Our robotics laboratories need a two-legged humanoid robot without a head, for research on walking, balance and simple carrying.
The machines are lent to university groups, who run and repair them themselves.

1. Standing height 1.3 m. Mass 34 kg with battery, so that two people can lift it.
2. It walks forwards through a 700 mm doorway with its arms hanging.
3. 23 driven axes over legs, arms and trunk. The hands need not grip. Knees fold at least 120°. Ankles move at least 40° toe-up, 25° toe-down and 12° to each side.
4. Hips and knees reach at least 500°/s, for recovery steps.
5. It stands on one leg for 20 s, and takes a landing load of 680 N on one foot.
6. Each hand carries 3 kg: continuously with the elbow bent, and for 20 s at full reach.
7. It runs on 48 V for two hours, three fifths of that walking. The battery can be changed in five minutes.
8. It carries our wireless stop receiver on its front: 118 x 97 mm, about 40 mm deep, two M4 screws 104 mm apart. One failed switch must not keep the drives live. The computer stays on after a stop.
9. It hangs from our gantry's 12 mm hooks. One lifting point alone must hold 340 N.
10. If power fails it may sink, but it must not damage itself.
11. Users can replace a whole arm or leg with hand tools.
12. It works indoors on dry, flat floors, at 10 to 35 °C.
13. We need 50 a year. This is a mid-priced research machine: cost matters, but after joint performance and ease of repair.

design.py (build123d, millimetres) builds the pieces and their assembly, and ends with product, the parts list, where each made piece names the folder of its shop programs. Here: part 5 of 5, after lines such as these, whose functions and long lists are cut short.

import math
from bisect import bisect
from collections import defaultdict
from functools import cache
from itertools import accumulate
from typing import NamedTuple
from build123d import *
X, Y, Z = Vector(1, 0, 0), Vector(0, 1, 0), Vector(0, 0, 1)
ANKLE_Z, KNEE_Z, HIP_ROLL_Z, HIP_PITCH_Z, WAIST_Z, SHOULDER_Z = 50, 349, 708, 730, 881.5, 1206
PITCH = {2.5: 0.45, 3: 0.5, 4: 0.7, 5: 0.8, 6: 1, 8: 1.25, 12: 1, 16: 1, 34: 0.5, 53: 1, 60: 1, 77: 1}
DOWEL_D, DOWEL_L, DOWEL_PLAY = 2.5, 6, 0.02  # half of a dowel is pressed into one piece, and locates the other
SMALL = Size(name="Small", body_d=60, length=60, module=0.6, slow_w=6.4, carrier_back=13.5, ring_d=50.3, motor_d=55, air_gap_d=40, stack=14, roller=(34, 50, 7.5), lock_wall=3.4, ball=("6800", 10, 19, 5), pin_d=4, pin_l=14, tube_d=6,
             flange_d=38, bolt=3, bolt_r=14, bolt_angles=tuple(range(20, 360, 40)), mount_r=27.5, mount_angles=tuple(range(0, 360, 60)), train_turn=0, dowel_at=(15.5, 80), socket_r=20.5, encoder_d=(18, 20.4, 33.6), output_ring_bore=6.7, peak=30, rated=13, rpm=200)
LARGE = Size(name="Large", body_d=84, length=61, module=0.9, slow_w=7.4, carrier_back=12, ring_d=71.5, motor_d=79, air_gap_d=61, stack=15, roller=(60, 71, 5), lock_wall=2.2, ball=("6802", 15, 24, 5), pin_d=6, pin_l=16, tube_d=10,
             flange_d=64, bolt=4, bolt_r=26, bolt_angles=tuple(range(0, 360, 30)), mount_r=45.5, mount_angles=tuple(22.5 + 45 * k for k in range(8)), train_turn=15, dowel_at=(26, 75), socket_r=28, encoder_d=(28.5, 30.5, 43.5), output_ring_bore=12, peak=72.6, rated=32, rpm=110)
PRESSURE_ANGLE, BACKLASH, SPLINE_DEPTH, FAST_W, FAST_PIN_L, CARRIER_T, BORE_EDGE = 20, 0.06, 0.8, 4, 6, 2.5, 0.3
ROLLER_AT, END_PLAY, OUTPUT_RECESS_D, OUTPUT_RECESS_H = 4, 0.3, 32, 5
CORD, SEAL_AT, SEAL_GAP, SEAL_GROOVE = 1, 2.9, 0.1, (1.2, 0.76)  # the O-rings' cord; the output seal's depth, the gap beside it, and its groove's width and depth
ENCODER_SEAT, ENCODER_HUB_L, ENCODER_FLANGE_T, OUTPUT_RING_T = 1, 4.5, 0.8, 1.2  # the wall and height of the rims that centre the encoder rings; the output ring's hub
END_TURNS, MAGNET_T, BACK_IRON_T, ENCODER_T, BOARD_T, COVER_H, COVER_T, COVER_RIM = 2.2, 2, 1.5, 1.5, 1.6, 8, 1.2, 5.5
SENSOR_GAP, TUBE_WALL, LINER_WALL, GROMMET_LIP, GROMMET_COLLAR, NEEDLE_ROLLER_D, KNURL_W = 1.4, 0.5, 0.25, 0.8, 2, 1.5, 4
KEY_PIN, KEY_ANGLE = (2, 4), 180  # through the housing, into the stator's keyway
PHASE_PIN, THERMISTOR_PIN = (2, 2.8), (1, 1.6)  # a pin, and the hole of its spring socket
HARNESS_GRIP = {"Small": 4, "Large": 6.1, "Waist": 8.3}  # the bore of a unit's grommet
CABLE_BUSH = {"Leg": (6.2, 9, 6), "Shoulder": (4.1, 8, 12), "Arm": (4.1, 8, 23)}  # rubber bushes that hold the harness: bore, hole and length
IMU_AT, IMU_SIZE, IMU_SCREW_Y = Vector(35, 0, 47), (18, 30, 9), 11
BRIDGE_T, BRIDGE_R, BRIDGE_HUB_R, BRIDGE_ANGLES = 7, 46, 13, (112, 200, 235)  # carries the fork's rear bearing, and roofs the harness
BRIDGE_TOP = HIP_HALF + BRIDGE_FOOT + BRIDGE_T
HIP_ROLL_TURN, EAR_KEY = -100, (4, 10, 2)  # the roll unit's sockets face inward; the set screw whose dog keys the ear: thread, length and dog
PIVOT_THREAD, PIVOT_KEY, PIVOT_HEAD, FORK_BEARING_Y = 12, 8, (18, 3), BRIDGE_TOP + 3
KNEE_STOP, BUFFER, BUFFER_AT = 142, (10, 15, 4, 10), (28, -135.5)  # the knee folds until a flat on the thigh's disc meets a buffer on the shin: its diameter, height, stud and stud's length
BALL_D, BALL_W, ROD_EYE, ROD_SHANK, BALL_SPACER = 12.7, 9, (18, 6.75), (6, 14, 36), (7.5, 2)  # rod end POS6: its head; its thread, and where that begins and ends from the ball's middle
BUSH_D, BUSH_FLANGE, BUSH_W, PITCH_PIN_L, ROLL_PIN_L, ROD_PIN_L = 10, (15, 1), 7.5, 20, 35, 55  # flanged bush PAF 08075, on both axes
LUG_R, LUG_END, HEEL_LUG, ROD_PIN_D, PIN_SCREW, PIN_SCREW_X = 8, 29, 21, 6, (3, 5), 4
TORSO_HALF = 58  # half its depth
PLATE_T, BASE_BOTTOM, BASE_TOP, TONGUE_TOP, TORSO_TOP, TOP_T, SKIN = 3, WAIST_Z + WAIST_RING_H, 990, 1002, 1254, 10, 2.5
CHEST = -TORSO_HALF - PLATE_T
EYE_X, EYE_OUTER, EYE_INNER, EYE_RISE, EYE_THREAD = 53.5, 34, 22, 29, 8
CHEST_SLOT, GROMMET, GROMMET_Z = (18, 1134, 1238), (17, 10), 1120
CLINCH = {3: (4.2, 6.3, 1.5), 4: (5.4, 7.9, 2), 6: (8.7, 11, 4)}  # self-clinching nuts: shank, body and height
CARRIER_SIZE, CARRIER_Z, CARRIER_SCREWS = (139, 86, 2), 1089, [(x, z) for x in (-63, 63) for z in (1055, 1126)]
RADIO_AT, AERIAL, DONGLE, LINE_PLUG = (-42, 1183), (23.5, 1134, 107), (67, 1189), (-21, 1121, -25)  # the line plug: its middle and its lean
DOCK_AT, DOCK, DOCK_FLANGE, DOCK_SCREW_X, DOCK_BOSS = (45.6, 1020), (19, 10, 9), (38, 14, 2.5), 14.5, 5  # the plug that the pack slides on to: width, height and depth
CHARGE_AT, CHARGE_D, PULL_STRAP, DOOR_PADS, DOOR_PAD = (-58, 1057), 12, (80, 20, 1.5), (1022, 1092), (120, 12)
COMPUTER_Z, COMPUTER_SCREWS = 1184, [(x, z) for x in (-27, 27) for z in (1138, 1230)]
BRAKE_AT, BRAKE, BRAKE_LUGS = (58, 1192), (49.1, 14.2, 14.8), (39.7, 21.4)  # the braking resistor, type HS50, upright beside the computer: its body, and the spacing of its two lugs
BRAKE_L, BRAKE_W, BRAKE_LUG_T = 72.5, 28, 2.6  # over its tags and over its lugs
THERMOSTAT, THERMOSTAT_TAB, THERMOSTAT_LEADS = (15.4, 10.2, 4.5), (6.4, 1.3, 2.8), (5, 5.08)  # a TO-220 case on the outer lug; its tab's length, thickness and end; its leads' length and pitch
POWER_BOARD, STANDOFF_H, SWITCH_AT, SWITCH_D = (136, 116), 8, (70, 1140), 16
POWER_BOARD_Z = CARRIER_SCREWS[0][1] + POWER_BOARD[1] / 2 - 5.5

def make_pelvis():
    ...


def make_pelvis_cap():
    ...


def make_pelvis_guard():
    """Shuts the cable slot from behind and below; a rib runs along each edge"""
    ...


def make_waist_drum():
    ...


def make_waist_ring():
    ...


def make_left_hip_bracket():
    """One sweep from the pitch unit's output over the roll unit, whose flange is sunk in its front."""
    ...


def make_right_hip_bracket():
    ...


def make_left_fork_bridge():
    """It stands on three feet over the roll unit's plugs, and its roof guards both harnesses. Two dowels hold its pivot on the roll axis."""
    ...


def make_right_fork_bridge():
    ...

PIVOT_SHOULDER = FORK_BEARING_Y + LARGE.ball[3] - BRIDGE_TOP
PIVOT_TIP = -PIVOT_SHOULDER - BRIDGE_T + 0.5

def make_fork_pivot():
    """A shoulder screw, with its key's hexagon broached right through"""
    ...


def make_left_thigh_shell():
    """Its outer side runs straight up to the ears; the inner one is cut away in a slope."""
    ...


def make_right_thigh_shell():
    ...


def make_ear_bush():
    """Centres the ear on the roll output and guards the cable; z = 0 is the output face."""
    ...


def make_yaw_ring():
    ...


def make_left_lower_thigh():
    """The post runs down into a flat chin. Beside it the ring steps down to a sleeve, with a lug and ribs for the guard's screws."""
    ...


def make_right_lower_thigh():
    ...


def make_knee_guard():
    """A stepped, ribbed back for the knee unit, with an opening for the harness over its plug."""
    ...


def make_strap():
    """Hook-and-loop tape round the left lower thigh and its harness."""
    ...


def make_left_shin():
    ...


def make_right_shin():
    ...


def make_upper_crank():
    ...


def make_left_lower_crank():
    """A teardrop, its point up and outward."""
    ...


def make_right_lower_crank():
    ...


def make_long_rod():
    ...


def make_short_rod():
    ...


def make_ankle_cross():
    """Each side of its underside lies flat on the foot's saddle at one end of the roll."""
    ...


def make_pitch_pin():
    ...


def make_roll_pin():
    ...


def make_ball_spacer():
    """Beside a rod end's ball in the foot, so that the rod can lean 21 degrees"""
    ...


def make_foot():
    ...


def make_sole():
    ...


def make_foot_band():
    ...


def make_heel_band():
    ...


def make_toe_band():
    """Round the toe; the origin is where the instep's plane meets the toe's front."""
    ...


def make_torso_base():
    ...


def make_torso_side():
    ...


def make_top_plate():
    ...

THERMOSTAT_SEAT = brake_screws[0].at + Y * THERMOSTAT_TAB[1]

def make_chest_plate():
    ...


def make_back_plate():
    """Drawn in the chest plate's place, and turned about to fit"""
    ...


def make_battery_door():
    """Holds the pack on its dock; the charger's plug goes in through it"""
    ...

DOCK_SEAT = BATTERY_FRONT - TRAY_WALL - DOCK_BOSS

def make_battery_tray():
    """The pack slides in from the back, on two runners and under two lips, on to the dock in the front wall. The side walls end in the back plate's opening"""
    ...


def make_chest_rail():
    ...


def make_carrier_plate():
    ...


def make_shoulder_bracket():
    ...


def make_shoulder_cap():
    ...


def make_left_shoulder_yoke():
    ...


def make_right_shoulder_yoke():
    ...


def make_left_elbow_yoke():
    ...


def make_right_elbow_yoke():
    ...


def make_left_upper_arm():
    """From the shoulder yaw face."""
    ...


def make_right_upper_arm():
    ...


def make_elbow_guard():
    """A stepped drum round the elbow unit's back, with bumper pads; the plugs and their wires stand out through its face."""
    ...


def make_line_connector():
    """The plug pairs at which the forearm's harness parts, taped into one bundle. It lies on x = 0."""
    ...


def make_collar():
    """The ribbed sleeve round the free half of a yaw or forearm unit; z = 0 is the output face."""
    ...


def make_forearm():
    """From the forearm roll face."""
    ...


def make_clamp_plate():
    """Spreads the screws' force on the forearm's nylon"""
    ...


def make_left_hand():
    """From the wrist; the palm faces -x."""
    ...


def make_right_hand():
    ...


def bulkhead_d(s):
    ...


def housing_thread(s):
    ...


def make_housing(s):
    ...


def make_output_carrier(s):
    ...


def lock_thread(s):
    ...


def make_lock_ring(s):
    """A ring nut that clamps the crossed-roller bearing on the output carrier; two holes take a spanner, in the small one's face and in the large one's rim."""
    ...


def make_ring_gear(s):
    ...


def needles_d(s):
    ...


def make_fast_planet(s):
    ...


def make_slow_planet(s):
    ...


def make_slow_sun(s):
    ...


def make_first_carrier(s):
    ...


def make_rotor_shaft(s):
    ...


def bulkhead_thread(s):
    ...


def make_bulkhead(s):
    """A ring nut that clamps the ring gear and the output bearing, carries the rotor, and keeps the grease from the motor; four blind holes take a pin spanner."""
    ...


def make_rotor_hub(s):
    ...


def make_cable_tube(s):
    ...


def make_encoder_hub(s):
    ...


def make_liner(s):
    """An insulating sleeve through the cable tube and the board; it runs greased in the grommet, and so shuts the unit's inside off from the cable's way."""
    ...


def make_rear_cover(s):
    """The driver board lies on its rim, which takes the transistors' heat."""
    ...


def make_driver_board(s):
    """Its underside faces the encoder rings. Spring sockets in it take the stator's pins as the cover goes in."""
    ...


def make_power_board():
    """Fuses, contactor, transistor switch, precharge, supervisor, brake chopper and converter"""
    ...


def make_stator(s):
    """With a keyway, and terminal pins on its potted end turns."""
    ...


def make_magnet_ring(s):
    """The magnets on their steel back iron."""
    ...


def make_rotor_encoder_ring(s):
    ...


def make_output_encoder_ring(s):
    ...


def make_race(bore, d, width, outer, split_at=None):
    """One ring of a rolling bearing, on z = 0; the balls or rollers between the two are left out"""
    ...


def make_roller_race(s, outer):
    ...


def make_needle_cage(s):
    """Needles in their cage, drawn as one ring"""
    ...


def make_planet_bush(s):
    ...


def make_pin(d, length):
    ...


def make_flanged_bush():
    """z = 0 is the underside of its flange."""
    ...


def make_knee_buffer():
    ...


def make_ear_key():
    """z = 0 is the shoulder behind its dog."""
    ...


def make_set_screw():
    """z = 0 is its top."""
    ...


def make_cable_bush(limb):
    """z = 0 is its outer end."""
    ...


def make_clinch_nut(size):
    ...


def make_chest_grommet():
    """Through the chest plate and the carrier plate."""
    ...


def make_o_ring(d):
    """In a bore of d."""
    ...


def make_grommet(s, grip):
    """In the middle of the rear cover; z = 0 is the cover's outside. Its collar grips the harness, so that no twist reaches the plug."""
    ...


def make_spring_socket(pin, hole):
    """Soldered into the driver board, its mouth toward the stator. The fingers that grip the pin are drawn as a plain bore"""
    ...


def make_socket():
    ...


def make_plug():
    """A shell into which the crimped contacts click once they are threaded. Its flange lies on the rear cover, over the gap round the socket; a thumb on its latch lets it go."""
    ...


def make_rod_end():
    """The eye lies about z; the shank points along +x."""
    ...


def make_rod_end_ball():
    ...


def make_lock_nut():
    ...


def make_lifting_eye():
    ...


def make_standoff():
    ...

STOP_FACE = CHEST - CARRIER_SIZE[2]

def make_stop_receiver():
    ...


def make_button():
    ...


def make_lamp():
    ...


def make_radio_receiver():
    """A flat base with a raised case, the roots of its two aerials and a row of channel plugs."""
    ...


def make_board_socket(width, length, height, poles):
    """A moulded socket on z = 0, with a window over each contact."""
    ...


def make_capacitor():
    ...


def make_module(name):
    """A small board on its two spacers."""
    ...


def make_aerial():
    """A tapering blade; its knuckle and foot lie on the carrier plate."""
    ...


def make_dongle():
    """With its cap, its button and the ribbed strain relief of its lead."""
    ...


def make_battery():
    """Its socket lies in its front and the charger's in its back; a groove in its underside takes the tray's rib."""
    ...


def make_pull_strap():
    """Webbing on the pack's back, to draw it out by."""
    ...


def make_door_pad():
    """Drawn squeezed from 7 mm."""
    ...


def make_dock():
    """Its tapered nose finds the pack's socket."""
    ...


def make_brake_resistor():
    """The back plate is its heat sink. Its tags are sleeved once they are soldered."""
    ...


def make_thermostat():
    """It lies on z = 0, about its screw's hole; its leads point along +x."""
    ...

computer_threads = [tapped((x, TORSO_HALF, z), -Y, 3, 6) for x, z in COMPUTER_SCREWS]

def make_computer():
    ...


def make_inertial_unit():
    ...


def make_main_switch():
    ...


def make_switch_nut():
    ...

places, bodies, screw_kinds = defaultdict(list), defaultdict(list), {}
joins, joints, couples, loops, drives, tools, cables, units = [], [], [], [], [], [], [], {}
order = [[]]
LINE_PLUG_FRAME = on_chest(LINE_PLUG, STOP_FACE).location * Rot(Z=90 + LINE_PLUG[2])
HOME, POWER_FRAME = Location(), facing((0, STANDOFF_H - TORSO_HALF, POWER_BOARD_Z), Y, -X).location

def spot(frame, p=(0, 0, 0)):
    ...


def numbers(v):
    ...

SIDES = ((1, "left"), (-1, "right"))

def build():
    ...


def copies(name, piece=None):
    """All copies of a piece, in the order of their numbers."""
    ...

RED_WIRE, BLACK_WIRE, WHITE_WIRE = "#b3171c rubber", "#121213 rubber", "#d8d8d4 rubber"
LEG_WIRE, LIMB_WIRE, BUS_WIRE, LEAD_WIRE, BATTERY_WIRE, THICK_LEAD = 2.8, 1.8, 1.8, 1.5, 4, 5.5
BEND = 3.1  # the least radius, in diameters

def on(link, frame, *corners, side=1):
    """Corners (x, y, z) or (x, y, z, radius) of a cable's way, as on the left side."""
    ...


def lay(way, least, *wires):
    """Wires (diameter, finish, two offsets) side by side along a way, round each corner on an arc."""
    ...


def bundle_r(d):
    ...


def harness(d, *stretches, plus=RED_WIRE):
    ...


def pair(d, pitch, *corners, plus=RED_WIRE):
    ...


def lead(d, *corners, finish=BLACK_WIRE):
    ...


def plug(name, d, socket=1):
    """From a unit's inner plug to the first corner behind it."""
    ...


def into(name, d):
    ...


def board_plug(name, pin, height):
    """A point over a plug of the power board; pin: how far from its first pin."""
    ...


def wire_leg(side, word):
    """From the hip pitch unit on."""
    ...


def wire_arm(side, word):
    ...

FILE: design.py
def wire_waist():
    """Both legs' feeds and the inertial unit's lead go down through the waist unit, the left plus lead with a loop of slack in the lower window."""
    d, plate, edge, lane = LEG_WIRE, CHEST - 5, POWER_BOARD_Z - POWER_BOARD[1] / 2 + 10, -22.6  # the lane lies between the power board's parts and the battery tray
    under, pelvis = WAIST_Z - LARGE.length - bundle_r(d) - 0.2, Pos(0, 0, HIP_PITCH_Z)
    for side, word in SIDES:
        x, y, _ = board_plug(f"{word} leg", -3.6, 4.2)
        for finish, way in ((RED_WIRE, -1), (BLACK_WIRE, 1)):
            shaft = Vector(-side, way) * 0.51 * d
            slack = [(12, -26, 990), (12, -26, 942.5), (12, -51.5, 942.5), (37.5, -51.5, 942.5), (37.5, -51.5, 917), (2, -51.5, 917), shaft + Z * 920] if (side, way) == (1, -1) else [shaft + Vector(0, -27 - 3 * side, 985), shaft + Z * 935]
            down = on("torso", HOME, (x + way * 3.6, y, edge), (x + way * 3.6, y, 1015), *map(tuple, slack))
            end = [(link, p + Y * shaft.Y, r) for link, p, r in into("waist yaw" if side > 0 else "right hip pitch", d)]
            turn = on("pelvis", HOME, (shaft.X, shaft.Y, under if side > 0 else end[0][1].Z))
            lay(down + turn + end[side < 0:], BEND * d, (d, finish, 0, 0))
    harness(d, plug("waist yaw", d), on("pelvis", pelvis, (-12, -14, 70), (8, -10, 52), (8, 0, LARGE.socket_r)), into("left hip pitch", d)[1:])
    imu = IMU_AT + Z * (HIP_PITCH_Z + IMU_SIZE[2])
    ends = [into("waist yaw", d), into("right hip pitch", d)[1:], on("pelvis", HOME, tuple(imu + Z * 14), tuple(imu - Z * 3))]
    for height, shaft, end in zip((1186, 1190, 1203), (Y * -3.2, X * -3.2, X * 3.2), ends):
        down = on("torso", HOME, (shaft.X, plate, height), (0.6 * shaft.X, lane, height), (0.6 * shaft.X, lane, 990), tuple(shaft + Vector(0, -12, 970)), tuple(shaft + Z * 950))
        end = [(link, p + Y * 4.5 * (height < 1200), r) for link, p, r in end]
        lay(down + on("pelvis", HOME, (shaft.X, shaft.Y, end[0][1].Z)) + end, BEND * d, (BUS_WIRE, BLACK_WIRE, 0, 0))


def wire_torso():
    (px, py, _), plate, face = board_plug("battery", 3.6, 4.2), CHEST - 5, CHEST - CARRIER_SIZE[2] - 3
    low, over, computer = POWER_BOARD_Z - POWER_BOARD[1] / 2 + 10, POWER_BOARD_Z + POWER_BOARD[1] / 2 + 8, (TORSO_HALF - 17, COMPUTER_Z - 50)
    pair(BATTERY_WIRE, 7.2, (px, DOCK_SEAT - DOCK_FLANGE[2], DOCK_AT[1]), (px, py, DOCK_AT[1]), (px, py, low))
    # Two thick leads go round into the lower window: the stop receiver's six cores, and the dongle's
    x, y, z = board_plug("stop", 6, 9)
    lead(THICK_LEAD, (-28, STOP_FACE - 8, 1008.5), (-26, STOP_FACE - 8, 965, 60), (-9, -66, 926), (-9, -24, 926), (-40, -28, 1010), (-74, -36, 1020), (-74, -33, z - 30), (x - 4, -2, z - 30), (x, -6, z + 6), (x, y, z))
    lead(THICK_LEAD, (DONGLE[0], CHEST - 5, DONGLE[1] - 21), (DONGLE[0], CHEST - 5.5, 1040, 120), (48, CHEST - 6, 975, 90), (2, -64, 928), (2, -20, 930), (36, -20, 975), (36, -38, 1011), (72, -38, 1011), (72, -38, 1132), (72, 10, 1132), (42, computer[0], 1116), (9, computer[0], 1116), (9, *computer))
    # Thin leads through the grommet, and over the power board's edge
    def grommet(x):
        return (x, face - 1, GROMMET_Z), (x, -52.5, GROMMET_Z), (x, -52.5, over)
    x, y, z = board_plug("chest", 1.25, 9)
    pair(LEAD_WIRE, 1.6, (36, CHEST - 10, 1190), (41, CHEST - 10, 1160, 30), (36, face - 4, GROMMET_Z + 2, 14), (0, face - 4, GROMMET_Z - 1), (0, -55, GROMMET_Z - 1), (0, -55, GROMMET_Z + 14), (x, -55, z - 6), (x, -55, over), (x, -30, over), (x, -30, z), (x, y, z), plus=BLACK_WIRE)
    pair(LEAD_WIRE, 1.6, (31, CHEST - 9.5, 1199.5), (24, CHEST - 9.5, 1199.5), (22.5, CHEST - 9.5, 1189), (16, CHEST - 9.5, 1189), plus=BLACK_WIRE)
    plug_ends = [tuple(spot(LINE_PLUG_FRAME, (0, y, 3))) for y in (14, 6, -6)]
    lead(BUS_WIRE, (RADIO_AT[0] - 13.5, CHEST - 10, RADIO_AT[1] - 27), (RADIO_AT[0] - 9, CHEST - 9, 1143, 20), (RADIO_AT[0] - 2, face - 1, 1131, 10), *plug_ends[:2])
    lead(BUS_WIRE, plug_ends[2], (-13, face - 1, GROMMET_Z - 2), *grommet(-5), (-13, 10, over), (-13, 20, 1122), (-13, computer[0], 1122), (-13, *computer))
    lead(LEAD_WIRE, (AERIAL[0] - 10, STOP_FACE - 2.5, GROMMET_Z), *grommet(5), (6, 26, over), finish=WHITE_WIRE)
    for x0, x1, top in ((-49, -43, 1239), (-36, -37, 1243)):  # the radio receiver's own aerials
        lead(3, (x0, CHEST - 11, RADIO_AT[1] + 26), (x1, CHEST - 11, top))
    lead(3, (0, plate, 1208), (0, 15, 1208), (0, 26, 1208))
    x, y, z = board_plug("computer", 1.25, 9)
    pair(LEAD_WIRE, 2.5, (x, y, z), (x, computer[0] - 4, z), (x, computer[0] - 4, computer[1] + 6), (-24, computer[0] + 4, computer[1] + 6))
    x, y, z = board_plug("switch", 1.25, 9)
    pair(LEAD_WIRE, 2.5, (x, y, z), (x, 12, z), (-SWITCH_AT[0], 12, SWITCH_AT[1]), (-SWITCH_AT[0], -CHEST - 24, SWITCH_AT[1]))
    x, y, z = board_plug("computer", 6.25, 9)
    lead(BUS_WIRE, (x, y, z), (x, computer[0] - 4, z + 10), (-24, computer[0] + 4, z + 10), finish=WHITE_WIRE)  # the supervisor's serial pair
    lower_tag, upper_tag = ((BRAKE_AT[0], TORSO_HALF - BRAKE[2] / 2, BRAKE_AT[1] + way * (BRAKE_L / 2 - 2)) for way in (-1, 1))
    x, y, z = board_plug("brake", 0, 10)
    lead(LIMB_WIRE, (x, y, z), (x, 2, z), (BRAKE_AT[0], 20, z), lower_tag, finish=RED_WIRE)
    x, y, z = board_plug("brake", 10, 10)
    lead(LIMB_WIRE, (x, y, z), (x, 6, z), (38, 22, z - 3), (38, 40, z + 6), (38, 44, upper_tag[2]), upper_tag)
    (x, y, z), ends = board_plug("thermostat", 1, 9), THERMOSTAT_SEAT + Vector(THERMOSTAT[0] - THERMOSTAT_TAB[2] + THERMOSTAT_LEADS[0] - 1, -THERMOSTAT[2] / 2, 0)
    pair(LEAD_WIRE, 2, (x, y, z), (x, 6, z), (x + 14, 16, z + 8), (ends.X + 8, 20, z + 8), (ends.X + 8, ends.Y, ends.Z), tuple(ends))


def wire_up():
    wire_torso()
    wire_waist()
    for side, word in SIDES:
        wire_leg(side, word)
        wire_arm(side, word)


def leg_pose(word, pitch=0, roll=0, yaw=0, knee=0, toe=0, tilt=0):
    return dict(zip((f"{word} {n}" for n in ("hip pitch", "hip roll", "hip yaw", "knee", "ankle pitch", "ankle roll")), (pitch, roll, yaw, knee, toe, tilt)))


def arm_pose(word, pitch=0, roll=0, yaw=0, elbow=0, twist=0):
    return dict(zip((f"{word} {n}" for n in ("shoulder pitch", "shoulder roll", "shoulder yaw", "elbow", "forearm roll")), (pitch, roll, yaw, elbow, twist)))


KNEE_UP, STEP_OUT = dict(pitch=50, knee=85, toe=25), dict(pitch=28, roll=18, yaw=25, knee=50, toe=20, tilt=-12)
ARM_READY, ARM_AHEAD, ARM_BACK = dict(roll=12, elbow=50), dict(pitch=35, roll=12, yaw=-15, elbow=65), dict(pitch=-25, roll=14, elbow=45)
ARM_REACH, ARM_WAVE = dict(pitch=70, roll=10, yaw=-20, elbow=15, twist=70), dict(pitch=10, roll=80, yaw=65, twist=-60)
SHOW = [{"move": {"waist yaw": waist} | leg_pose("left", **legs[0]) | leg_pose("right", **legs[1]) | arm_pose("left", **arms[0]) | arm_pose("right", **arms[1]), "seconds": seconds} for seconds, waist, legs, arms in [
    (0.5, 0, ({}, {}), (ARM_READY, ARM_READY)),
    (0.6, 10, (KNEE_UP, {}), (ARM_BACK, ARM_AHEAD)),
    (0.5, 0, ({}, {}), (ARM_READY, ARM_READY)),
    (0.6, -10, ({}, KNEE_UP), (ARM_AHEAD, ARM_BACK)),
    (0.5, 0, ({}, {}), (ARM_READY, ARM_READY)),
    (0.8, 35, (STEP_OUT, {}), (ARM_REACH, ARM_REACH)),
    (0.7, 0, ({}, {}), (ARM_READY, ARM_WAVE | dict(elbow=85))),
    (0.6, -20, ({}, STEP_OUT), (ARM_READY, ARM_WAVE | dict(elbow=30))),
    (0.5, 0, ({}, {}), (ARM_READY, ARM_WAVE | dict(elbow=85))),
    (0.9, 0, ({}, {}), ({}, {})),
]]


BRIGHT, DARK, BLACK, STEEL = "aluminium", "#17181a anodised aluminium", "#161617 plastic", "steel"
AL5052, AL6061, AL7075, RUBBER = "aluminium 5052-H32", "aluminium 6061-T6", "aluminium 7075-T6", "rubber NR"
GEAR_STEEL, TOUGH_STEEL = "case-hardening steel 16MnCr5", "alloy steel 42CrMo4"


def made(material, finish, *names, **more):
    return {name: {"folder": name.lower().replace(" ", "_"), "material": material, "finish": finish} | more for name in names}


def bought(what, finish, grams, **more):
    return {"bought": what, "finish": finish, "grams": grams} | more


def thread(male, d, start, end):
    return {"male": male, "d": d, "pitch": PITCH[d], "from": numbers(start), "to": numbers(end)}


def dowel(standard, d, length):
    return bought(f"hardened and ground dowel pin {standard}, {d} m6 x {length}", STEEL, round(0.0062 * d * d * length, 1))


def rings(name, what, grams=None):
    return {f"{name} {ring} ring": {"bought": what} | ({"finish": STEEL, "grams": grams / 2} if grams else {}) for ring in ("inner", "outer")}


def unit_pieces(s, stator_g, rotor_g, roller_g):
    n, planet = s.name, f"{s.pin_d} x {needles_d(s):g}"
    motor = f"frameless permanent-magnet motor {s.motor_d} x {s.stack}, 48 V, {s.rated / 20 / 0.93:.1f} Nm rated, {s.peak / 20 / 0.93:.1f} Nm peak, {s.rpm * 20} rpm, with back iron, winding thermistor and terminal pins"
    track = "two-track nonius magnet ring for an absolute encoder, {} x {} x {}"
    return {
        **made(AL6061, DARK, f"{n} housing", threads=[thread(False, bulkhead_d(s), *(Z * z for z in housing_thread(s)))]),
        **made(AL6061, DARK, f"{n} rear cover"),
        **made(AL6061, BRIGHT, f"{n} bulkhead", threads=[thread(True, bulkhead_d(s), *(Z * z for z in bulkhead_thread(s)))]),
        **made(AL6061, BRIGHT, f"{n} rotor hub", f"{n} encoder hub"),
        **made(AL7075, BRIGHT, f"{n} output carrier", threads=[thread(True, s.roller[0], *(Z * z for z in lock_thread(s)))]),
        **made(AL7075, BRIGHT, f"{n} lock ring", threads=[thread(False, s.roller[0], *(Z * z for z in lock_thread(s)))]),
        **made(TOUGH_STEEL, STEEL, f"{n} ring gear", f"{n} first carrier"),
        **made(GEAR_STEEL, STEEL, f"{n} fast planet", f"{n} slow planet", f"{n} slow sun", f"{n} rotor shaft"),
        **made("stainless steel 304", "stainless steel", f"{n} cable tube"),
        **made("FR4", "green plastic", f"{n} driver board"),
        f"{n} stator": bought(motor, "copper", stator_g),
        f"{n} magnet ring": bought(motor, "nickel", rotor_g),
        f"{n} rotor encoder ring": bought(track.format(*s.encoder_d[:0:-1], ENCODER_T), "#3a3532 plastic", 4 if s is SMALL else 5),
        f"{n} output encoder ring": bought(track.format(s.encoder_d[0], s.output_ring_bore, OUTPUT_RING_T), "#3a3532 plastic", 1 if s is SMALL else 3),
        f"{n} needle cage": bought(f"needle roller and cage assembly K {planet} x {s.slow_w + 2 * END_PLAY:g}", STEEL, round(0.15 * s.pin_d, 1)),
        f"{n} planet bush": bought(f"oiled sintered bronze bush ISO 2795, {planet} x {FAST_W}", "bronze", round(0.17 * s.pin_d, 1)),
        f"{n} slow pin": dowel("DIN 6325", s.pin_d, s.pin_l),
        f"{n} fast pin": bought(f"hardened and ground cylindrical roller DIN 5402, {s.pin_d} x {FAST_PIN_L}", STEEL, round(0.0062 * s.pin_d ** 2 * FAST_PIN_L, 1)),
        **{f"{word} grommet": bought(f"strain-relief grommet, grip {HARNESS_GRIP[word]}, for a hole of {s.tube_d + 2}", "black rubber", 0.3, material="rubber") for word in [n] + ["Waist"] * (s is LARGE)},
        f"{n} liner": bought(f"insulating sleeve {s.tube_d - 1} x {LINER_WALL}, nylon", "black plastic", 0.3, material="PA6"),
        f"{n} O-ring": {"bought": f"ORING {s.motor_d - 2 * CORD}x{CORD}"},
        f"{n} output seal": {"bought": f"ORING {s.flange_d - 2 * CORD}x{CORD}"},
        **rings(f"{n} crossed roller", "thin-section crossed-roller bearing {} x {} x {}, ".format(*s.roller) + ("RAU6005" if s is LARGE else "full complement of 4 mm rollers, static rating 7 kN, made to order"), roller_g),
        **rings(f"{n} ball bearing", f"BEARING {s.ball[0]}"),
    }


def both_hands(*names):
    return [f"{word.capitalize()} {name}" for name in names for _, word in SIDES]

def piece_list():
    pack = "lithium-ion battery pack 13S3P 46.8 V 9 Ah 421 Wh, 60 A peak, in a hard case with pull strap, with keyed docking and charging sockets, protection board and thermistor"
    radio, adapter, converter = "2.4 GHz remote control receiver 5 V 0.5 W", "USB to five-channel CAN-FD adapter module 5 V 1 W", "step-down converter module 12 V to 5 V 3 A"
    stop, rod_end = "wireless emergency stop receiver 48 V, two relay contacts, with its own stop button and lamp", "rod end POS6, M6 male, bore 6"
    return {
        **made(AL7075, BRIGHT, "Pelvis", "Pelvis cap", "Torso base", "Foot", *both_hands("hip bracket", "lower thigh", "shin")),
        **made(AL7075, BRIGHT, *both_hands("fork bridge"), threads=[thread(False, PIVOT_THREAD, Y * (BRIDGE_TOP - BRIDGE_T), Y * BRIDGE_TOP)]),
        **made(AL6061, BRIGHT, "Waist drum", "Waist ring", "Yaw ring", "Torso side", "Top plate", "Chest plate", "Back plate", "Chest rail", "Shoulder bracket", "Shoulder cap", *both_hands("thigh shell", "shoulder yoke", "upper arm", "elbow yoke")),
        **made(AL5052, DARK, "Carrier plate", "Battery door"),
        **made(AL5052, BRIGHT, "Clamp plate"),
        **made("stainless steel 304", "stainless steel", "Ball spacer"),
        **made(TOUGH_STEEL, "blackened steel", "Upper crank", *both_hands("lower crank"), "Ankle cross", "Ear bush", "Long rod", "Short rod"),
        **made(TOUGH_STEEL, STEEL, "Pitch pin", "Roll pin"),
        **made(TOUGH_STEEL, "blackened steel", "Fork pivot", threads=[thread(True, PIVOT_THREAD, Z * PIVOT_TIP, Z * -(PIVOT_SHOULDER + 1.6))]),
        **made("PA12", BLACK, "Pelvis guard", "Knee guard", "Elbow guard", "Collar", "Forearm", "Battery tray", *both_hands("hand")),
        **made(RUBBER, "#2c2c2c rubber", "Sole", "Foot band", "Heel band", "Toe band"),
        **made("FR4", BLACK, "Power board"),
        **unit_pieces(SMALL, 116, 42, 58),
        **unit_pieces(LARGE, 222, 71, 38),
        "Flanged bush": bought("steel-backed PTFE plain bearing with flange PAF 08075, 8 x 10 x 7.5", "bronze", 2.5),
        "Socket": bought("keyed board socket with a catch, two power contacts 30 A (60 A for 2 s) and two bus contacts", "#d9a514 plastic", 2),
        "Phase socket": bought("solder-mount pin receptacle with a spring contact, 24 A, for a pin of {} and a hole of {}".format(*PHASE_PIN), "brass", 0.1),
        "Thermistor socket": bought("solder-mount pin receptacle with a spring contact, 3 A, for a pin of {} and a hole of {}".format(*THERMISTOR_PIN), "brass", 0.04),
        "Plug": bought("keyed latching plug with crimp contacts, two for power 30 A (60 A for 2 s) to 2.5 mm2 and two for the bus", BLACK, 2),
        "Line connector": bought("keyed in-line plug pairs for plus, minus (30 A) and the bus pair, wrapped in cloth tape", "#141415 rubber", 16),
        "Terminator": bought("keyed latching plug with the bus's terminating resistor, 120 ohms", BLACK, 1),
        "Dowel": dowel("DIN 6325", DOWEL_D, DOWEL_L),
        "Key pin": bought("parallel pin DIN 7, {} m6 x {}".format(*KEY_PIN), STEEL, 0.1),
        **{f"{limb} cable bush": bought(f"rubber tube, bore {bore:.0f}, for a hole of {hole}, {length} long, slit", "black rubber", 0.3, material="rubber") for limb, (bore, hole, length) in CABLE_BUSH.items()},
        "Chest grommet": bought("oval cable grommet for a slot of {} x {}".format(*GROMMET), "#c9c9c4 rubber", 0.5, material="rubber"),
        **{f"Clinch nut M{size}": {"bought": f"CLINCH M{size}"} for size in CLINCH},
        "Lock nut": {"bought": f"ISO4035 M{ROD_SHANK[0]}", "finish": "blackened steel"},
        "Knee buffer": bought("polyurethane buffer {} x {}, 90 Shore A, with a stud M{} x {}".format(*BUFFER), "black rubber", 3, threads=[thread(True, BUFFER[2], Z * 0, Z * -BUFFER[3])]),
        "Ear key": bought("set screw with dog point ISO 4028, M{} x {}".format(*EAR_KEY), "blackened steel", 0.7, threads=[thread(True, EAR_KEY[0], Z * 0, Z * (EAR_KEY[1] - EAR_KEY[2]))]),
        "Rod pin": dowel("DIN 6325", ROD_PIN_D, ROD_PIN_L),
        "Set screw": {"bought": "ISO4026 M{}x{}".format(*PIN_SCREW), "finish": "blackened steel"},
        "Rod end": bought(rod_end, "blackened steel", 14, threads=[thread(True, ROD_SHANK[0], *(X * x for x in ROD_SHANK[1:]))]),
        "Rod end ball": bought(rod_end, STEEL, 5),
        "Strap": bought("hook-and-loop cable strap 20 x 200", "black fabric", 3, material="fabric"),
        "Lifting eye": bought("lifting eye bolt M8, 140 kg", "stainless steel", 45, threads=[thread(True, EYE_THREAD, Z * 0, Z * -TOP_T)]),
        "Standoff": bought(f"hexagon spacer M3 x {STANDOFF_H}, tapped through", "brass", 1.3, threads=[thread(False, 3, Z * 0, Z * STANDOFF_H)]),
        "Stop receiver": bought(stop, "#1d1e20 plastic", 230),
        "Stop button": bought(stop, "#e3d21c plastic", 4),
        "Ready lamp": bought(stop, "#9fd8b4 plastic", 1),
        "Radio receiver": bought(radio, BLACK, 20),
        "Radio socket": bought(radio, "#c4161c plastic", 0.6),
        "Bus adapter": bought(adapter, "#262c2e plastic", 10),
        "Bus terminal": bought(adapter, "#b5c42c plastic", 2),
        "Converter": bought(converter, "#27407c plastic", 7.5),
        "Converter socket": bought(converter, "#e4e2da plastic", 0.5),
        "Capacitor": bought(converter, BRIGHT, 0.5),
        "Line plug": bought("keyed in-line plug pair, four poles, 2 A", "#e4e2da plastic", 1),
        "Aerial": bought("2.4 and 5 GHz stick aerial, self-adhesive", BLACK, 12),
        "Dongle": bought("USB wireless adapter 5 V 1 W", BLACK, 6),
        "Battery": bought(pack, "#202226 plastic", 2297),
        "Pull strap": bought(pack, "black fabric", 3, material="fabric"),
        "Battery dock": bought("keyed blind-mate panel plug, two poles, 60 A", "#d9a514 plastic", 8),
        "Door pad": bought("self-adhesive foam strip {} x {} x 7".format(*DOOR_PAD), "black rubber", 1, material="foam"),
        "Brake resistor": bought("aluminium-housed wirewound resistor HS50, 4.7 ohms 50 W", "#b8963e anodised aluminium", 32),
        "Thermostat": bought("bimetal thermostat in a TO-220 case, type 67L100, opens at 100 C, 48 V 0.5 A", BLACK, 2),
        "Computer": bought("eight-core single-board computer 12 V 15 W with heat sink", "#1b1c1e paint", 160, threads=[thread(False, 3, h.at, h.at + h.along * h.depth) for h in computer_threads]),
        "Inertial unit": bought("nine-axis inertial unit 5 V 0.3 W", "#b3261e paint", 12),
        "Main switch": bought("latching push switch 16 mm, 60 V 3 A", "stainless steel", 12, threads=[thread(True, SWITCH_D, Z * 0, Z * -20)]),
        "Switch nut": bought("thin nut M16 x 1", "stainless steel", 3, threads=[thread(False, SWITCH_D, Z * 0, Z * -5)]),
        **{name: {"bought": f"{standard} {'M' * (standard != 'TAPPING')}{d}x{length}"} | ({"finish": "blackened steel"} if standard == "ISO4762" and d in (4, 5) else {}) for name, (standard, d, length) in screw_kinds.items()},
    }


if __name__ == "__main__":
    build()
    assembly = Compound(children=[
        *copies("Pelvis", make_pelvis()),  # Pelvis
        *copies("Inertial unit", make_inertial_unit()),  # Inertial unit
        *copies("Waist drum", make_waist_drum()),  # Waist drum
        *copies("Socket", make_socket()),  # Socket
        *copies("Phase socket", make_spring_socket(*PHASE_PIN)),  # Phase socket
        *copies("Thermistor socket", make_spring_socket(*THERMISTOR_PIN)),  # Thermistor socket
        *copies("Plug", make_plug()),  # Plug
        *copies("Terminator", make_plug()),  # Terminator
        *copies("Waist grommet", make_grommet(LARGE, HARNESS_GRIP["Waist"])),  # Waist grommet
        *copies("Key pin", make_pin(*KEY_PIN)),  # Key pin
        *copies("Dowel", make_pin(DOWEL_D, DOWEL_L)),  # Dowel
        *copies("Pelvis cap", make_pelvis_cap()),  # Pelvis cap
        *copies("Pelvis guard", make_pelvis_guard()),  # Pelvis guard
        *copies("Left hip bracket", make_left_hip_bracket()),  # Left hip bracket
        *copies("Leg cable bush", make_cable_bush("Leg")),  # Leg cable bush
        *copies("Left fork bridge", make_left_fork_bridge()),  # Left fork bridge
        *copies("Left thigh shell", make_left_thigh_shell()),  # Left thigh shell
        *copies("Right thigh shell", make_right_thigh_shell()),  # Right thigh shell
        *copies("Ear bush", make_ear_bush()),  # Ear bush
        *copies("Fork pivot", make_fork_pivot()),  # Fork pivot
        *copies("Yaw ring", make_yaw_ring()),  # Yaw ring
        *copies("Left lower thigh", make_left_lower_thigh()),  # Left lower thigh
        *copies("Strap", make_strap()),  # Strap
        *copies("Knee guard", make_knee_guard()),  # Knee guard
        *copies("Knee buffer", make_knee_buffer()),  # Knee buffer
        *copies("Ear key", make_ear_key()),  # Ear key
        *copies("Left shin", make_left_shin()),  # Left shin
        *copies("Upper crank", make_upper_crank()),  # Upper crank
        *copies("Left lower crank", make_left_lower_crank()),  # Left lower crank
        *copies("Right lower crank", make_right_lower_crank()),  # Right lower crank
        *copies("Flanged bush", make_flanged_bush()),  # Flanged bush
        *copies("Ankle cross", make_ankle_cross()),  # Ankle cross
        *copies("Pitch pin", make_pitch_pin()),  # Pitch pin
        *copies("Foot", make_foot()),  # Foot
        *copies("Sole", make_sole()),  # Sole
        *copies("Foot band", make_foot_band()),  # Foot band
        *copies("Heel band", make_heel_band()),  # Heel band
        *copies("Toe band", make_toe_band()),  # Toe band
        *copies("Roll pin", make_roll_pin()),  # Roll pin
        *copies("Long rod", make_long_rod()),  # Long rod
        *copies("Rod end", make_rod_end()),  # Rod end
        *copies("Rod end ball", make_rod_end_ball()),  # Rod end ball
        *copies("Lock nut", make_lock_nut()),  # Lock nut
        *copies("Ball spacer", make_ball_spacer()),  # Ball spacer
        *copies("Short rod", make_short_rod()),  # Short rod
        *copies("Rod pin", make_pin(ROD_PIN_D, ROD_PIN_L)),  # Rod pin
        *copies("Set screw", make_set_screw()),  # Set screw
        *copies("Right hip bracket", make_right_hip_bracket()),  # Right hip bracket
        *copies("Right fork bridge", make_right_fork_bridge()),  # Right fork bridge
        *copies("Right lower thigh", make_right_lower_thigh()),  # Right lower thigh
        *copies("Right shin", make_right_shin()),  # Right shin
        *copies("Waist ring", make_waist_ring()),  # Waist ring
        *copies("Torso base", make_torso_base()),  # Torso base
        *copies("Battery tray", make_battery_tray()),  # Battery tray
        *copies("Battery dock", make_dock()),  # Battery dock
        *copies("Torso side", make_torso_side()),  # Torso side
        *copies("Top plate", make_top_plate()),  # Top plate
        *copies("Chest plate", make_chest_plate()),  # Chest plate
        *copies("Clinch nut M3", make_clinch_nut(3)),  # Clinch nut M3
        *copies("Clinch nut M4", make_clinch_nut(4)),  # Clinch nut M4
        *copies("Clinch nut M6", make_clinch_nut(6)),  # Clinch nut M6
        *copies("Carrier plate", make_carrier_plate()),  # Carrier plate
        *copies("Chest grommet", make_chest_grommet()),  # Chest grommet
        *copies("Standoff", make_standoff()),  # Standoff
        *copies("Power board", make_power_board()),  # Power board
        *copies("Stop receiver", make_stop_receiver()),  # Stop receiver
        *copies("Stop button", make_button()),  # Stop button
        *copies("Ready lamp", make_lamp()),  # Ready lamp
        *copies("Bus adapter", make_module("Bus adapter")),  # Bus adapter
        *copies("Converter", make_module("Converter")),  # Converter
        *copies("Radio receiver", make_radio_receiver()),  # Radio receiver
        *copies("Radio socket", make_board_socket(5, 11, 4, 3)),  # Radio socket
        *copies("Bus terminal", make_board_socket(10, 13, 6, 5)),  # Bus terminal
        *copies("Converter socket", make_board_socket(9, 7, 5, 2)),  # Converter socket
        *copies("Line plug", make_board_socket(8, 14, 5, 4)),  # Line plug
        *copies("Capacitor", make_capacitor()),  # Capacitor
        *copies("Aerial", make_aerial()),  # Aerial
        *copies("Dongle", make_dongle()),  # Dongle
        *copies("Chest rail", make_chest_rail()),  # Chest rail
        *copies("Back plate", make_back_plate()),  # Back plate
        *copies("Computer", make_computer()),  # Computer
        *copies("Main switch", make_main_switch()),  # Main switch
        *copies("Switch nut", make_switch_nut()),  # Switch nut
        *copies("Battery", make_battery()),  # Battery
        *copies("Pull strap", make_pull_strap()),  # Pull strap
        *copies("Battery door", make_battery_door()),  # Battery door
        *copies("Door pad", make_door_pad()),  # Door pad
        *copies("Brake resistor", make_brake_resistor()),  # Brake resistor
        *copies("Thermostat", make_thermostat()),  # Thermostat
        *copies("Lifting eye", make_lifting_eye()),  # Lifting eye
        *copies("Shoulder bracket", make_shoulder_bracket()),  # Shoulder bracket
        *copies("Shoulder cable bush", make_cable_bush("Shoulder")),  # Shoulder cable bush
        *copies("Shoulder cap", make_shoulder_cap()),  # Shoulder cap
        *copies("Left shoulder yoke", make_left_shoulder_yoke()),  # Left shoulder yoke
        *copies("Collar", make_collar()),  # Collar
        *copies("Left upper arm", make_left_upper_arm()),  # Left upper arm
        *copies("Right upper arm", make_right_upper_arm()),  # Right upper arm
        *copies("Arm cable bush", make_cable_bush("Arm")),  # Arm cable bush
        *copies("Elbow guard", make_elbow_guard()),  # Elbow guard
        *copies("Line connector", make_line_connector()),  # Line connector
        *copies("Left elbow yoke", make_left_elbow_yoke()),  # Left elbow yoke
        *copies("Forearm", make_forearm()),  # Forearm
        *copies("Clamp plate", make_clamp_plate()),  # Clamp plate
        *copies("Left hand", make_left_hand()),  # Left hand
        *copies("Right shoulder yoke", make_right_shoulder_yoke()),  # Right shoulder yoke
        *copies("Right elbow yoke", make_right_elbow_yoke()),  # Right elbow yoke
        *copies("Right hand", make_right_hand()),  # Right hand
        *copies("Large housing", make_housing(LARGE)),  # Large housing
        *copies("Large output carrier", make_output_carrier(LARGE)),  # Large output carrier
        *copies("Large crossed roller inner ring", make_roller_race(LARGE, False)),  # Large crossed roller inner ring
        *copies("Large crossed roller outer ring", make_roller_race(LARGE, True)),  # Large crossed roller outer ring
        *copies("Large lock ring", make_lock_ring(LARGE)),  # Large lock ring
        *copies("Large cable tube", make_cable_tube(LARGE)),  # Large cable tube
        *copies("Large liner", make_liner(LARGE)),  # Large liner
        *copies("Large ring gear", make_ring_gear(LARGE)),  # Large ring gear
        *copies("Large slow pin", make_pin(LARGE.pin_d, LARGE.pin_l)),  # Large slow pin
        *copies("Large needle cage", make_needle_cage(LARGE)),  # Large needle cage
        *copies("Large slow planet", make_slow_planet(LARGE)),  # Large slow planet
        *copies("Large slow sun", make_slow_sun(LARGE)),  # Large slow sun
        *copies("Large first carrier", make_first_carrier(LARGE)),  # Large first carrier
        *copies("Large fast pin", make_pin(LARGE.pin_d, FAST_PIN_L)),  # Large fast pin
        *copies("Large planet bush", make_planet_bush(LARGE)),  # Large planet bush
        *copies("Large fast planet", make_fast_planet(LARGE)),  # Large fast planet
        *copies("Large rotor shaft", make_rotor_shaft(LARGE)),  # Large rotor shaft
        *copies("Large bulkhead", make_bulkhead(LARGE)),  # Large bulkhead
        *copies("Large ball bearing inner ring", make_race(*LARGE.ball[1:], False)),  # Large ball bearing inner ring
        *copies("Large ball bearing outer ring", make_race(*LARGE.ball[1:], True)),  # Large ball bearing outer ring
        *copies("Large stator", make_stator(LARGE)),  # Large stator
        *copies("Large rotor hub", make_rotor_hub(LARGE)),  # Large rotor hub
        *copies("Large magnet ring", make_magnet_ring(LARGE)),  # Large magnet ring
        *copies("Large rotor encoder ring", make_rotor_encoder_ring(LARGE)),  # Large rotor encoder ring
        *copies("Large encoder hub", make_encoder_hub(LARGE)),  # Large encoder hub
        *copies("Large output encoder ring", make_output_encoder_ring(LARGE)),  # Large output encoder ring
        *copies("Large rear cover", make_rear_cover(LARGE)),  # Large rear cover
        *copies("Large grommet", make_grommet(LARGE, HARNESS_GRIP["Large"])),  # Large grommet
        *copies("Large O-ring", make_o_ring(LARGE.motor_d)),  # Large O-ring
        *copies("Large output seal", make_o_ring(LARGE.flange_d + 2 * SEAL_GAP)),  # Large output seal
        *copies("Large driver board", make_driver_board(LARGE)),  # Large driver board
        *copies("Small housing", make_housing(SMALL)),  # Small housing
        *copies("Small output carrier", make_output_carrier(SMALL)),  # Small output carrier
        *copies("Small crossed roller inner ring", make_roller_race(SMALL, False)),  # Small crossed roller inner ring
        *copies("Small crossed roller outer ring", make_roller_race(SMALL, True)),  # Small crossed roller outer ring
        *copies("Small lock ring", make_lock_ring(SMALL)),  # Small lock ring
        *copies("Small cable tube", make_cable_tube(SMALL)),  # Small cable tube
        *copies("Small liner", make_liner(SMALL)),  # Small liner
        *copies("Small ring gear", make_ring_gear(SMALL)),  # Small ring gear
        *copies("Small slow pin", make_pin(SMALL.pin_d, SMALL.pin_l)),  # Small slow pin
        *copies("Small needle cage", make_needle_cage(SMALL)),  # Small needle cage
        *copies("Small slow planet", make_slow_planet(SMALL)),  # Small slow planet
        *copies("Small slow sun", make_slow_sun(SMALL)),  # Small slow sun
        *copies("Small first carrier", make_first_carrier(SMALL)),  # Small first carrier
        *copies("Small fast pin", make_pin(SMALL.pin_d, FAST_PIN_L)),  # Small fast pin
        *copies("Small planet bush", make_planet_bush(SMALL)),  # Small planet bush
        *copies("Small fast planet", make_fast_planet(SMALL)),  # Small fast planet
        *copies("Small rotor shaft", make_rotor_shaft(SMALL)),  # Small rotor shaft
        *copies("Small bulkhead", make_bulkhead(SMALL)),  # Small bulkhead
        *copies("Small ball bearing inner ring", make_race(*SMALL.ball[1:], False)),  # Small ball bearing inner ring
        *copies("Small ball bearing outer ring", make_race(*SMALL.ball[1:], True)),  # Small ball bearing outer ring
        *copies("Small stator", make_stator(SMALL)),  # Small stator
        *copies("Small rotor hub", make_rotor_hub(SMALL)),  # Small rotor hub
        *copies("Small magnet ring", make_magnet_ring(SMALL)),  # Small magnet ring
        *copies("Small rotor encoder ring", make_rotor_encoder_ring(SMALL)),  # Small rotor encoder ring
        *copies("Small encoder hub", make_encoder_hub(SMALL)),  # Small encoder hub
        *copies("Small output encoder ring", make_output_encoder_ring(SMALL)),  # Small output encoder ring
        *copies("Small rear cover", make_rear_cover(SMALL)),  # Small rear cover
        *copies("Small grommet", make_grommet(SMALL, HARNESS_GRIP["Small"])),  # Small grommet
        *copies("Small O-ring", make_o_ring(SMALL.motor_d)),  # Small O-ring
        *copies("Small output seal", make_o_ring(SMALL.flange_d + 2 * SEAL_GAP)),  # Small output seal
        *copies("Small driver board", make_driver_board(SMALL)),  # Small driver board
        *copies("Countersunk screw M3x8"),  # Countersunk screw M3x8
        *copies("Countersunk screw M3x16"),  # Countersunk screw M3x16
        *copies("Countersunk screw M4x35"),  # Countersunk screw M4x35
        *copies("Cap screw M2.5x8"),  # Cap screw M2.5x8
        *copies("Cap screw M2.5x10"),  # Cap screw M2.5x10
        *copies("Cap screw M3x8"),  # Cap screw M3x8
        *copies("Cap screw M3x10"),  # Cap screw M3x10
        *copies("Cap screw M3x12"),  # Cap screw M3x12
        *copies("Cap screw M3x14"),  # Cap screw M3x14
        *copies("Cap screw M3x16"),  # Cap screw M3x16
        *copies("Cap screw M3x25"),  # Cap screw M3x25
        *copies("Cap screw M4x10"),  # Cap screw M4x10
        *copies("Cap screw M4x12"),  # Cap screw M4x12
        *copies("Cap screw M4x14"),  # Cap screw M4x14
        *copies("Cap screw M4x16"),  # Cap screw M4x16
        *copies("Cap screw M4x20"),  # Cap screw M4x20
        *copies("Cap screw M4x25"),  # Cap screw M4x25
        *copies("Cap screw M4x30"),  # Cap screw M4x30
        *copies("Cap screw M6x14"),  # Cap screw M6x14
        *copies("Button screw M2.5x6"),  # Button screw M2.5x6
        *copies("Button screw M3x5"),  # Button screw M3x5
        *copies("Button screw M3x6"),  # Button screw M3x6
        *copies("Button screw M3x8"),  # Button screw M3x8
        *copies("Button screw M4x6"),  # Button screw M4x6
        *copies("Button screw M4x8"),  # Button screw M4x8
        *copies("Button screw M4x20"),  # Button screw M4x20
        *copies("Tapping screw 2.9x9.5"),  # Tapping screw 2.9x9.5
    ])
    product = {
        "name": "Headless research humanoid",
        "yearly": 50,
        "pieces": piece_list(),
        "bodies": dict(bodies),
        "joins": joins,
        "joints": joints,
        "couples": couples,
        "loops": loops,
        "drives": drives,
        "tools": tools,
        "cables": cables,
        "order": order[0],
        "balances": True,
        "show": SHOW,
        # The pack's 421 Wh last 2 h at 200 W: three fifths of the time walking at 280 W, and the rest standing at 80 W
        "spec": {"size": [None, None, 1300], "grams": 34000, "volts": 48, "run_hours": 2,
                 "loads": [{"on": "Lifting eye-1", "newtons": 340, "way": [0, 0, 1]}, {"on": "Sole-1", "newtons": 680, "way": [0, 0, 1]}]},  # hung from one eye; landing on one foot
    }
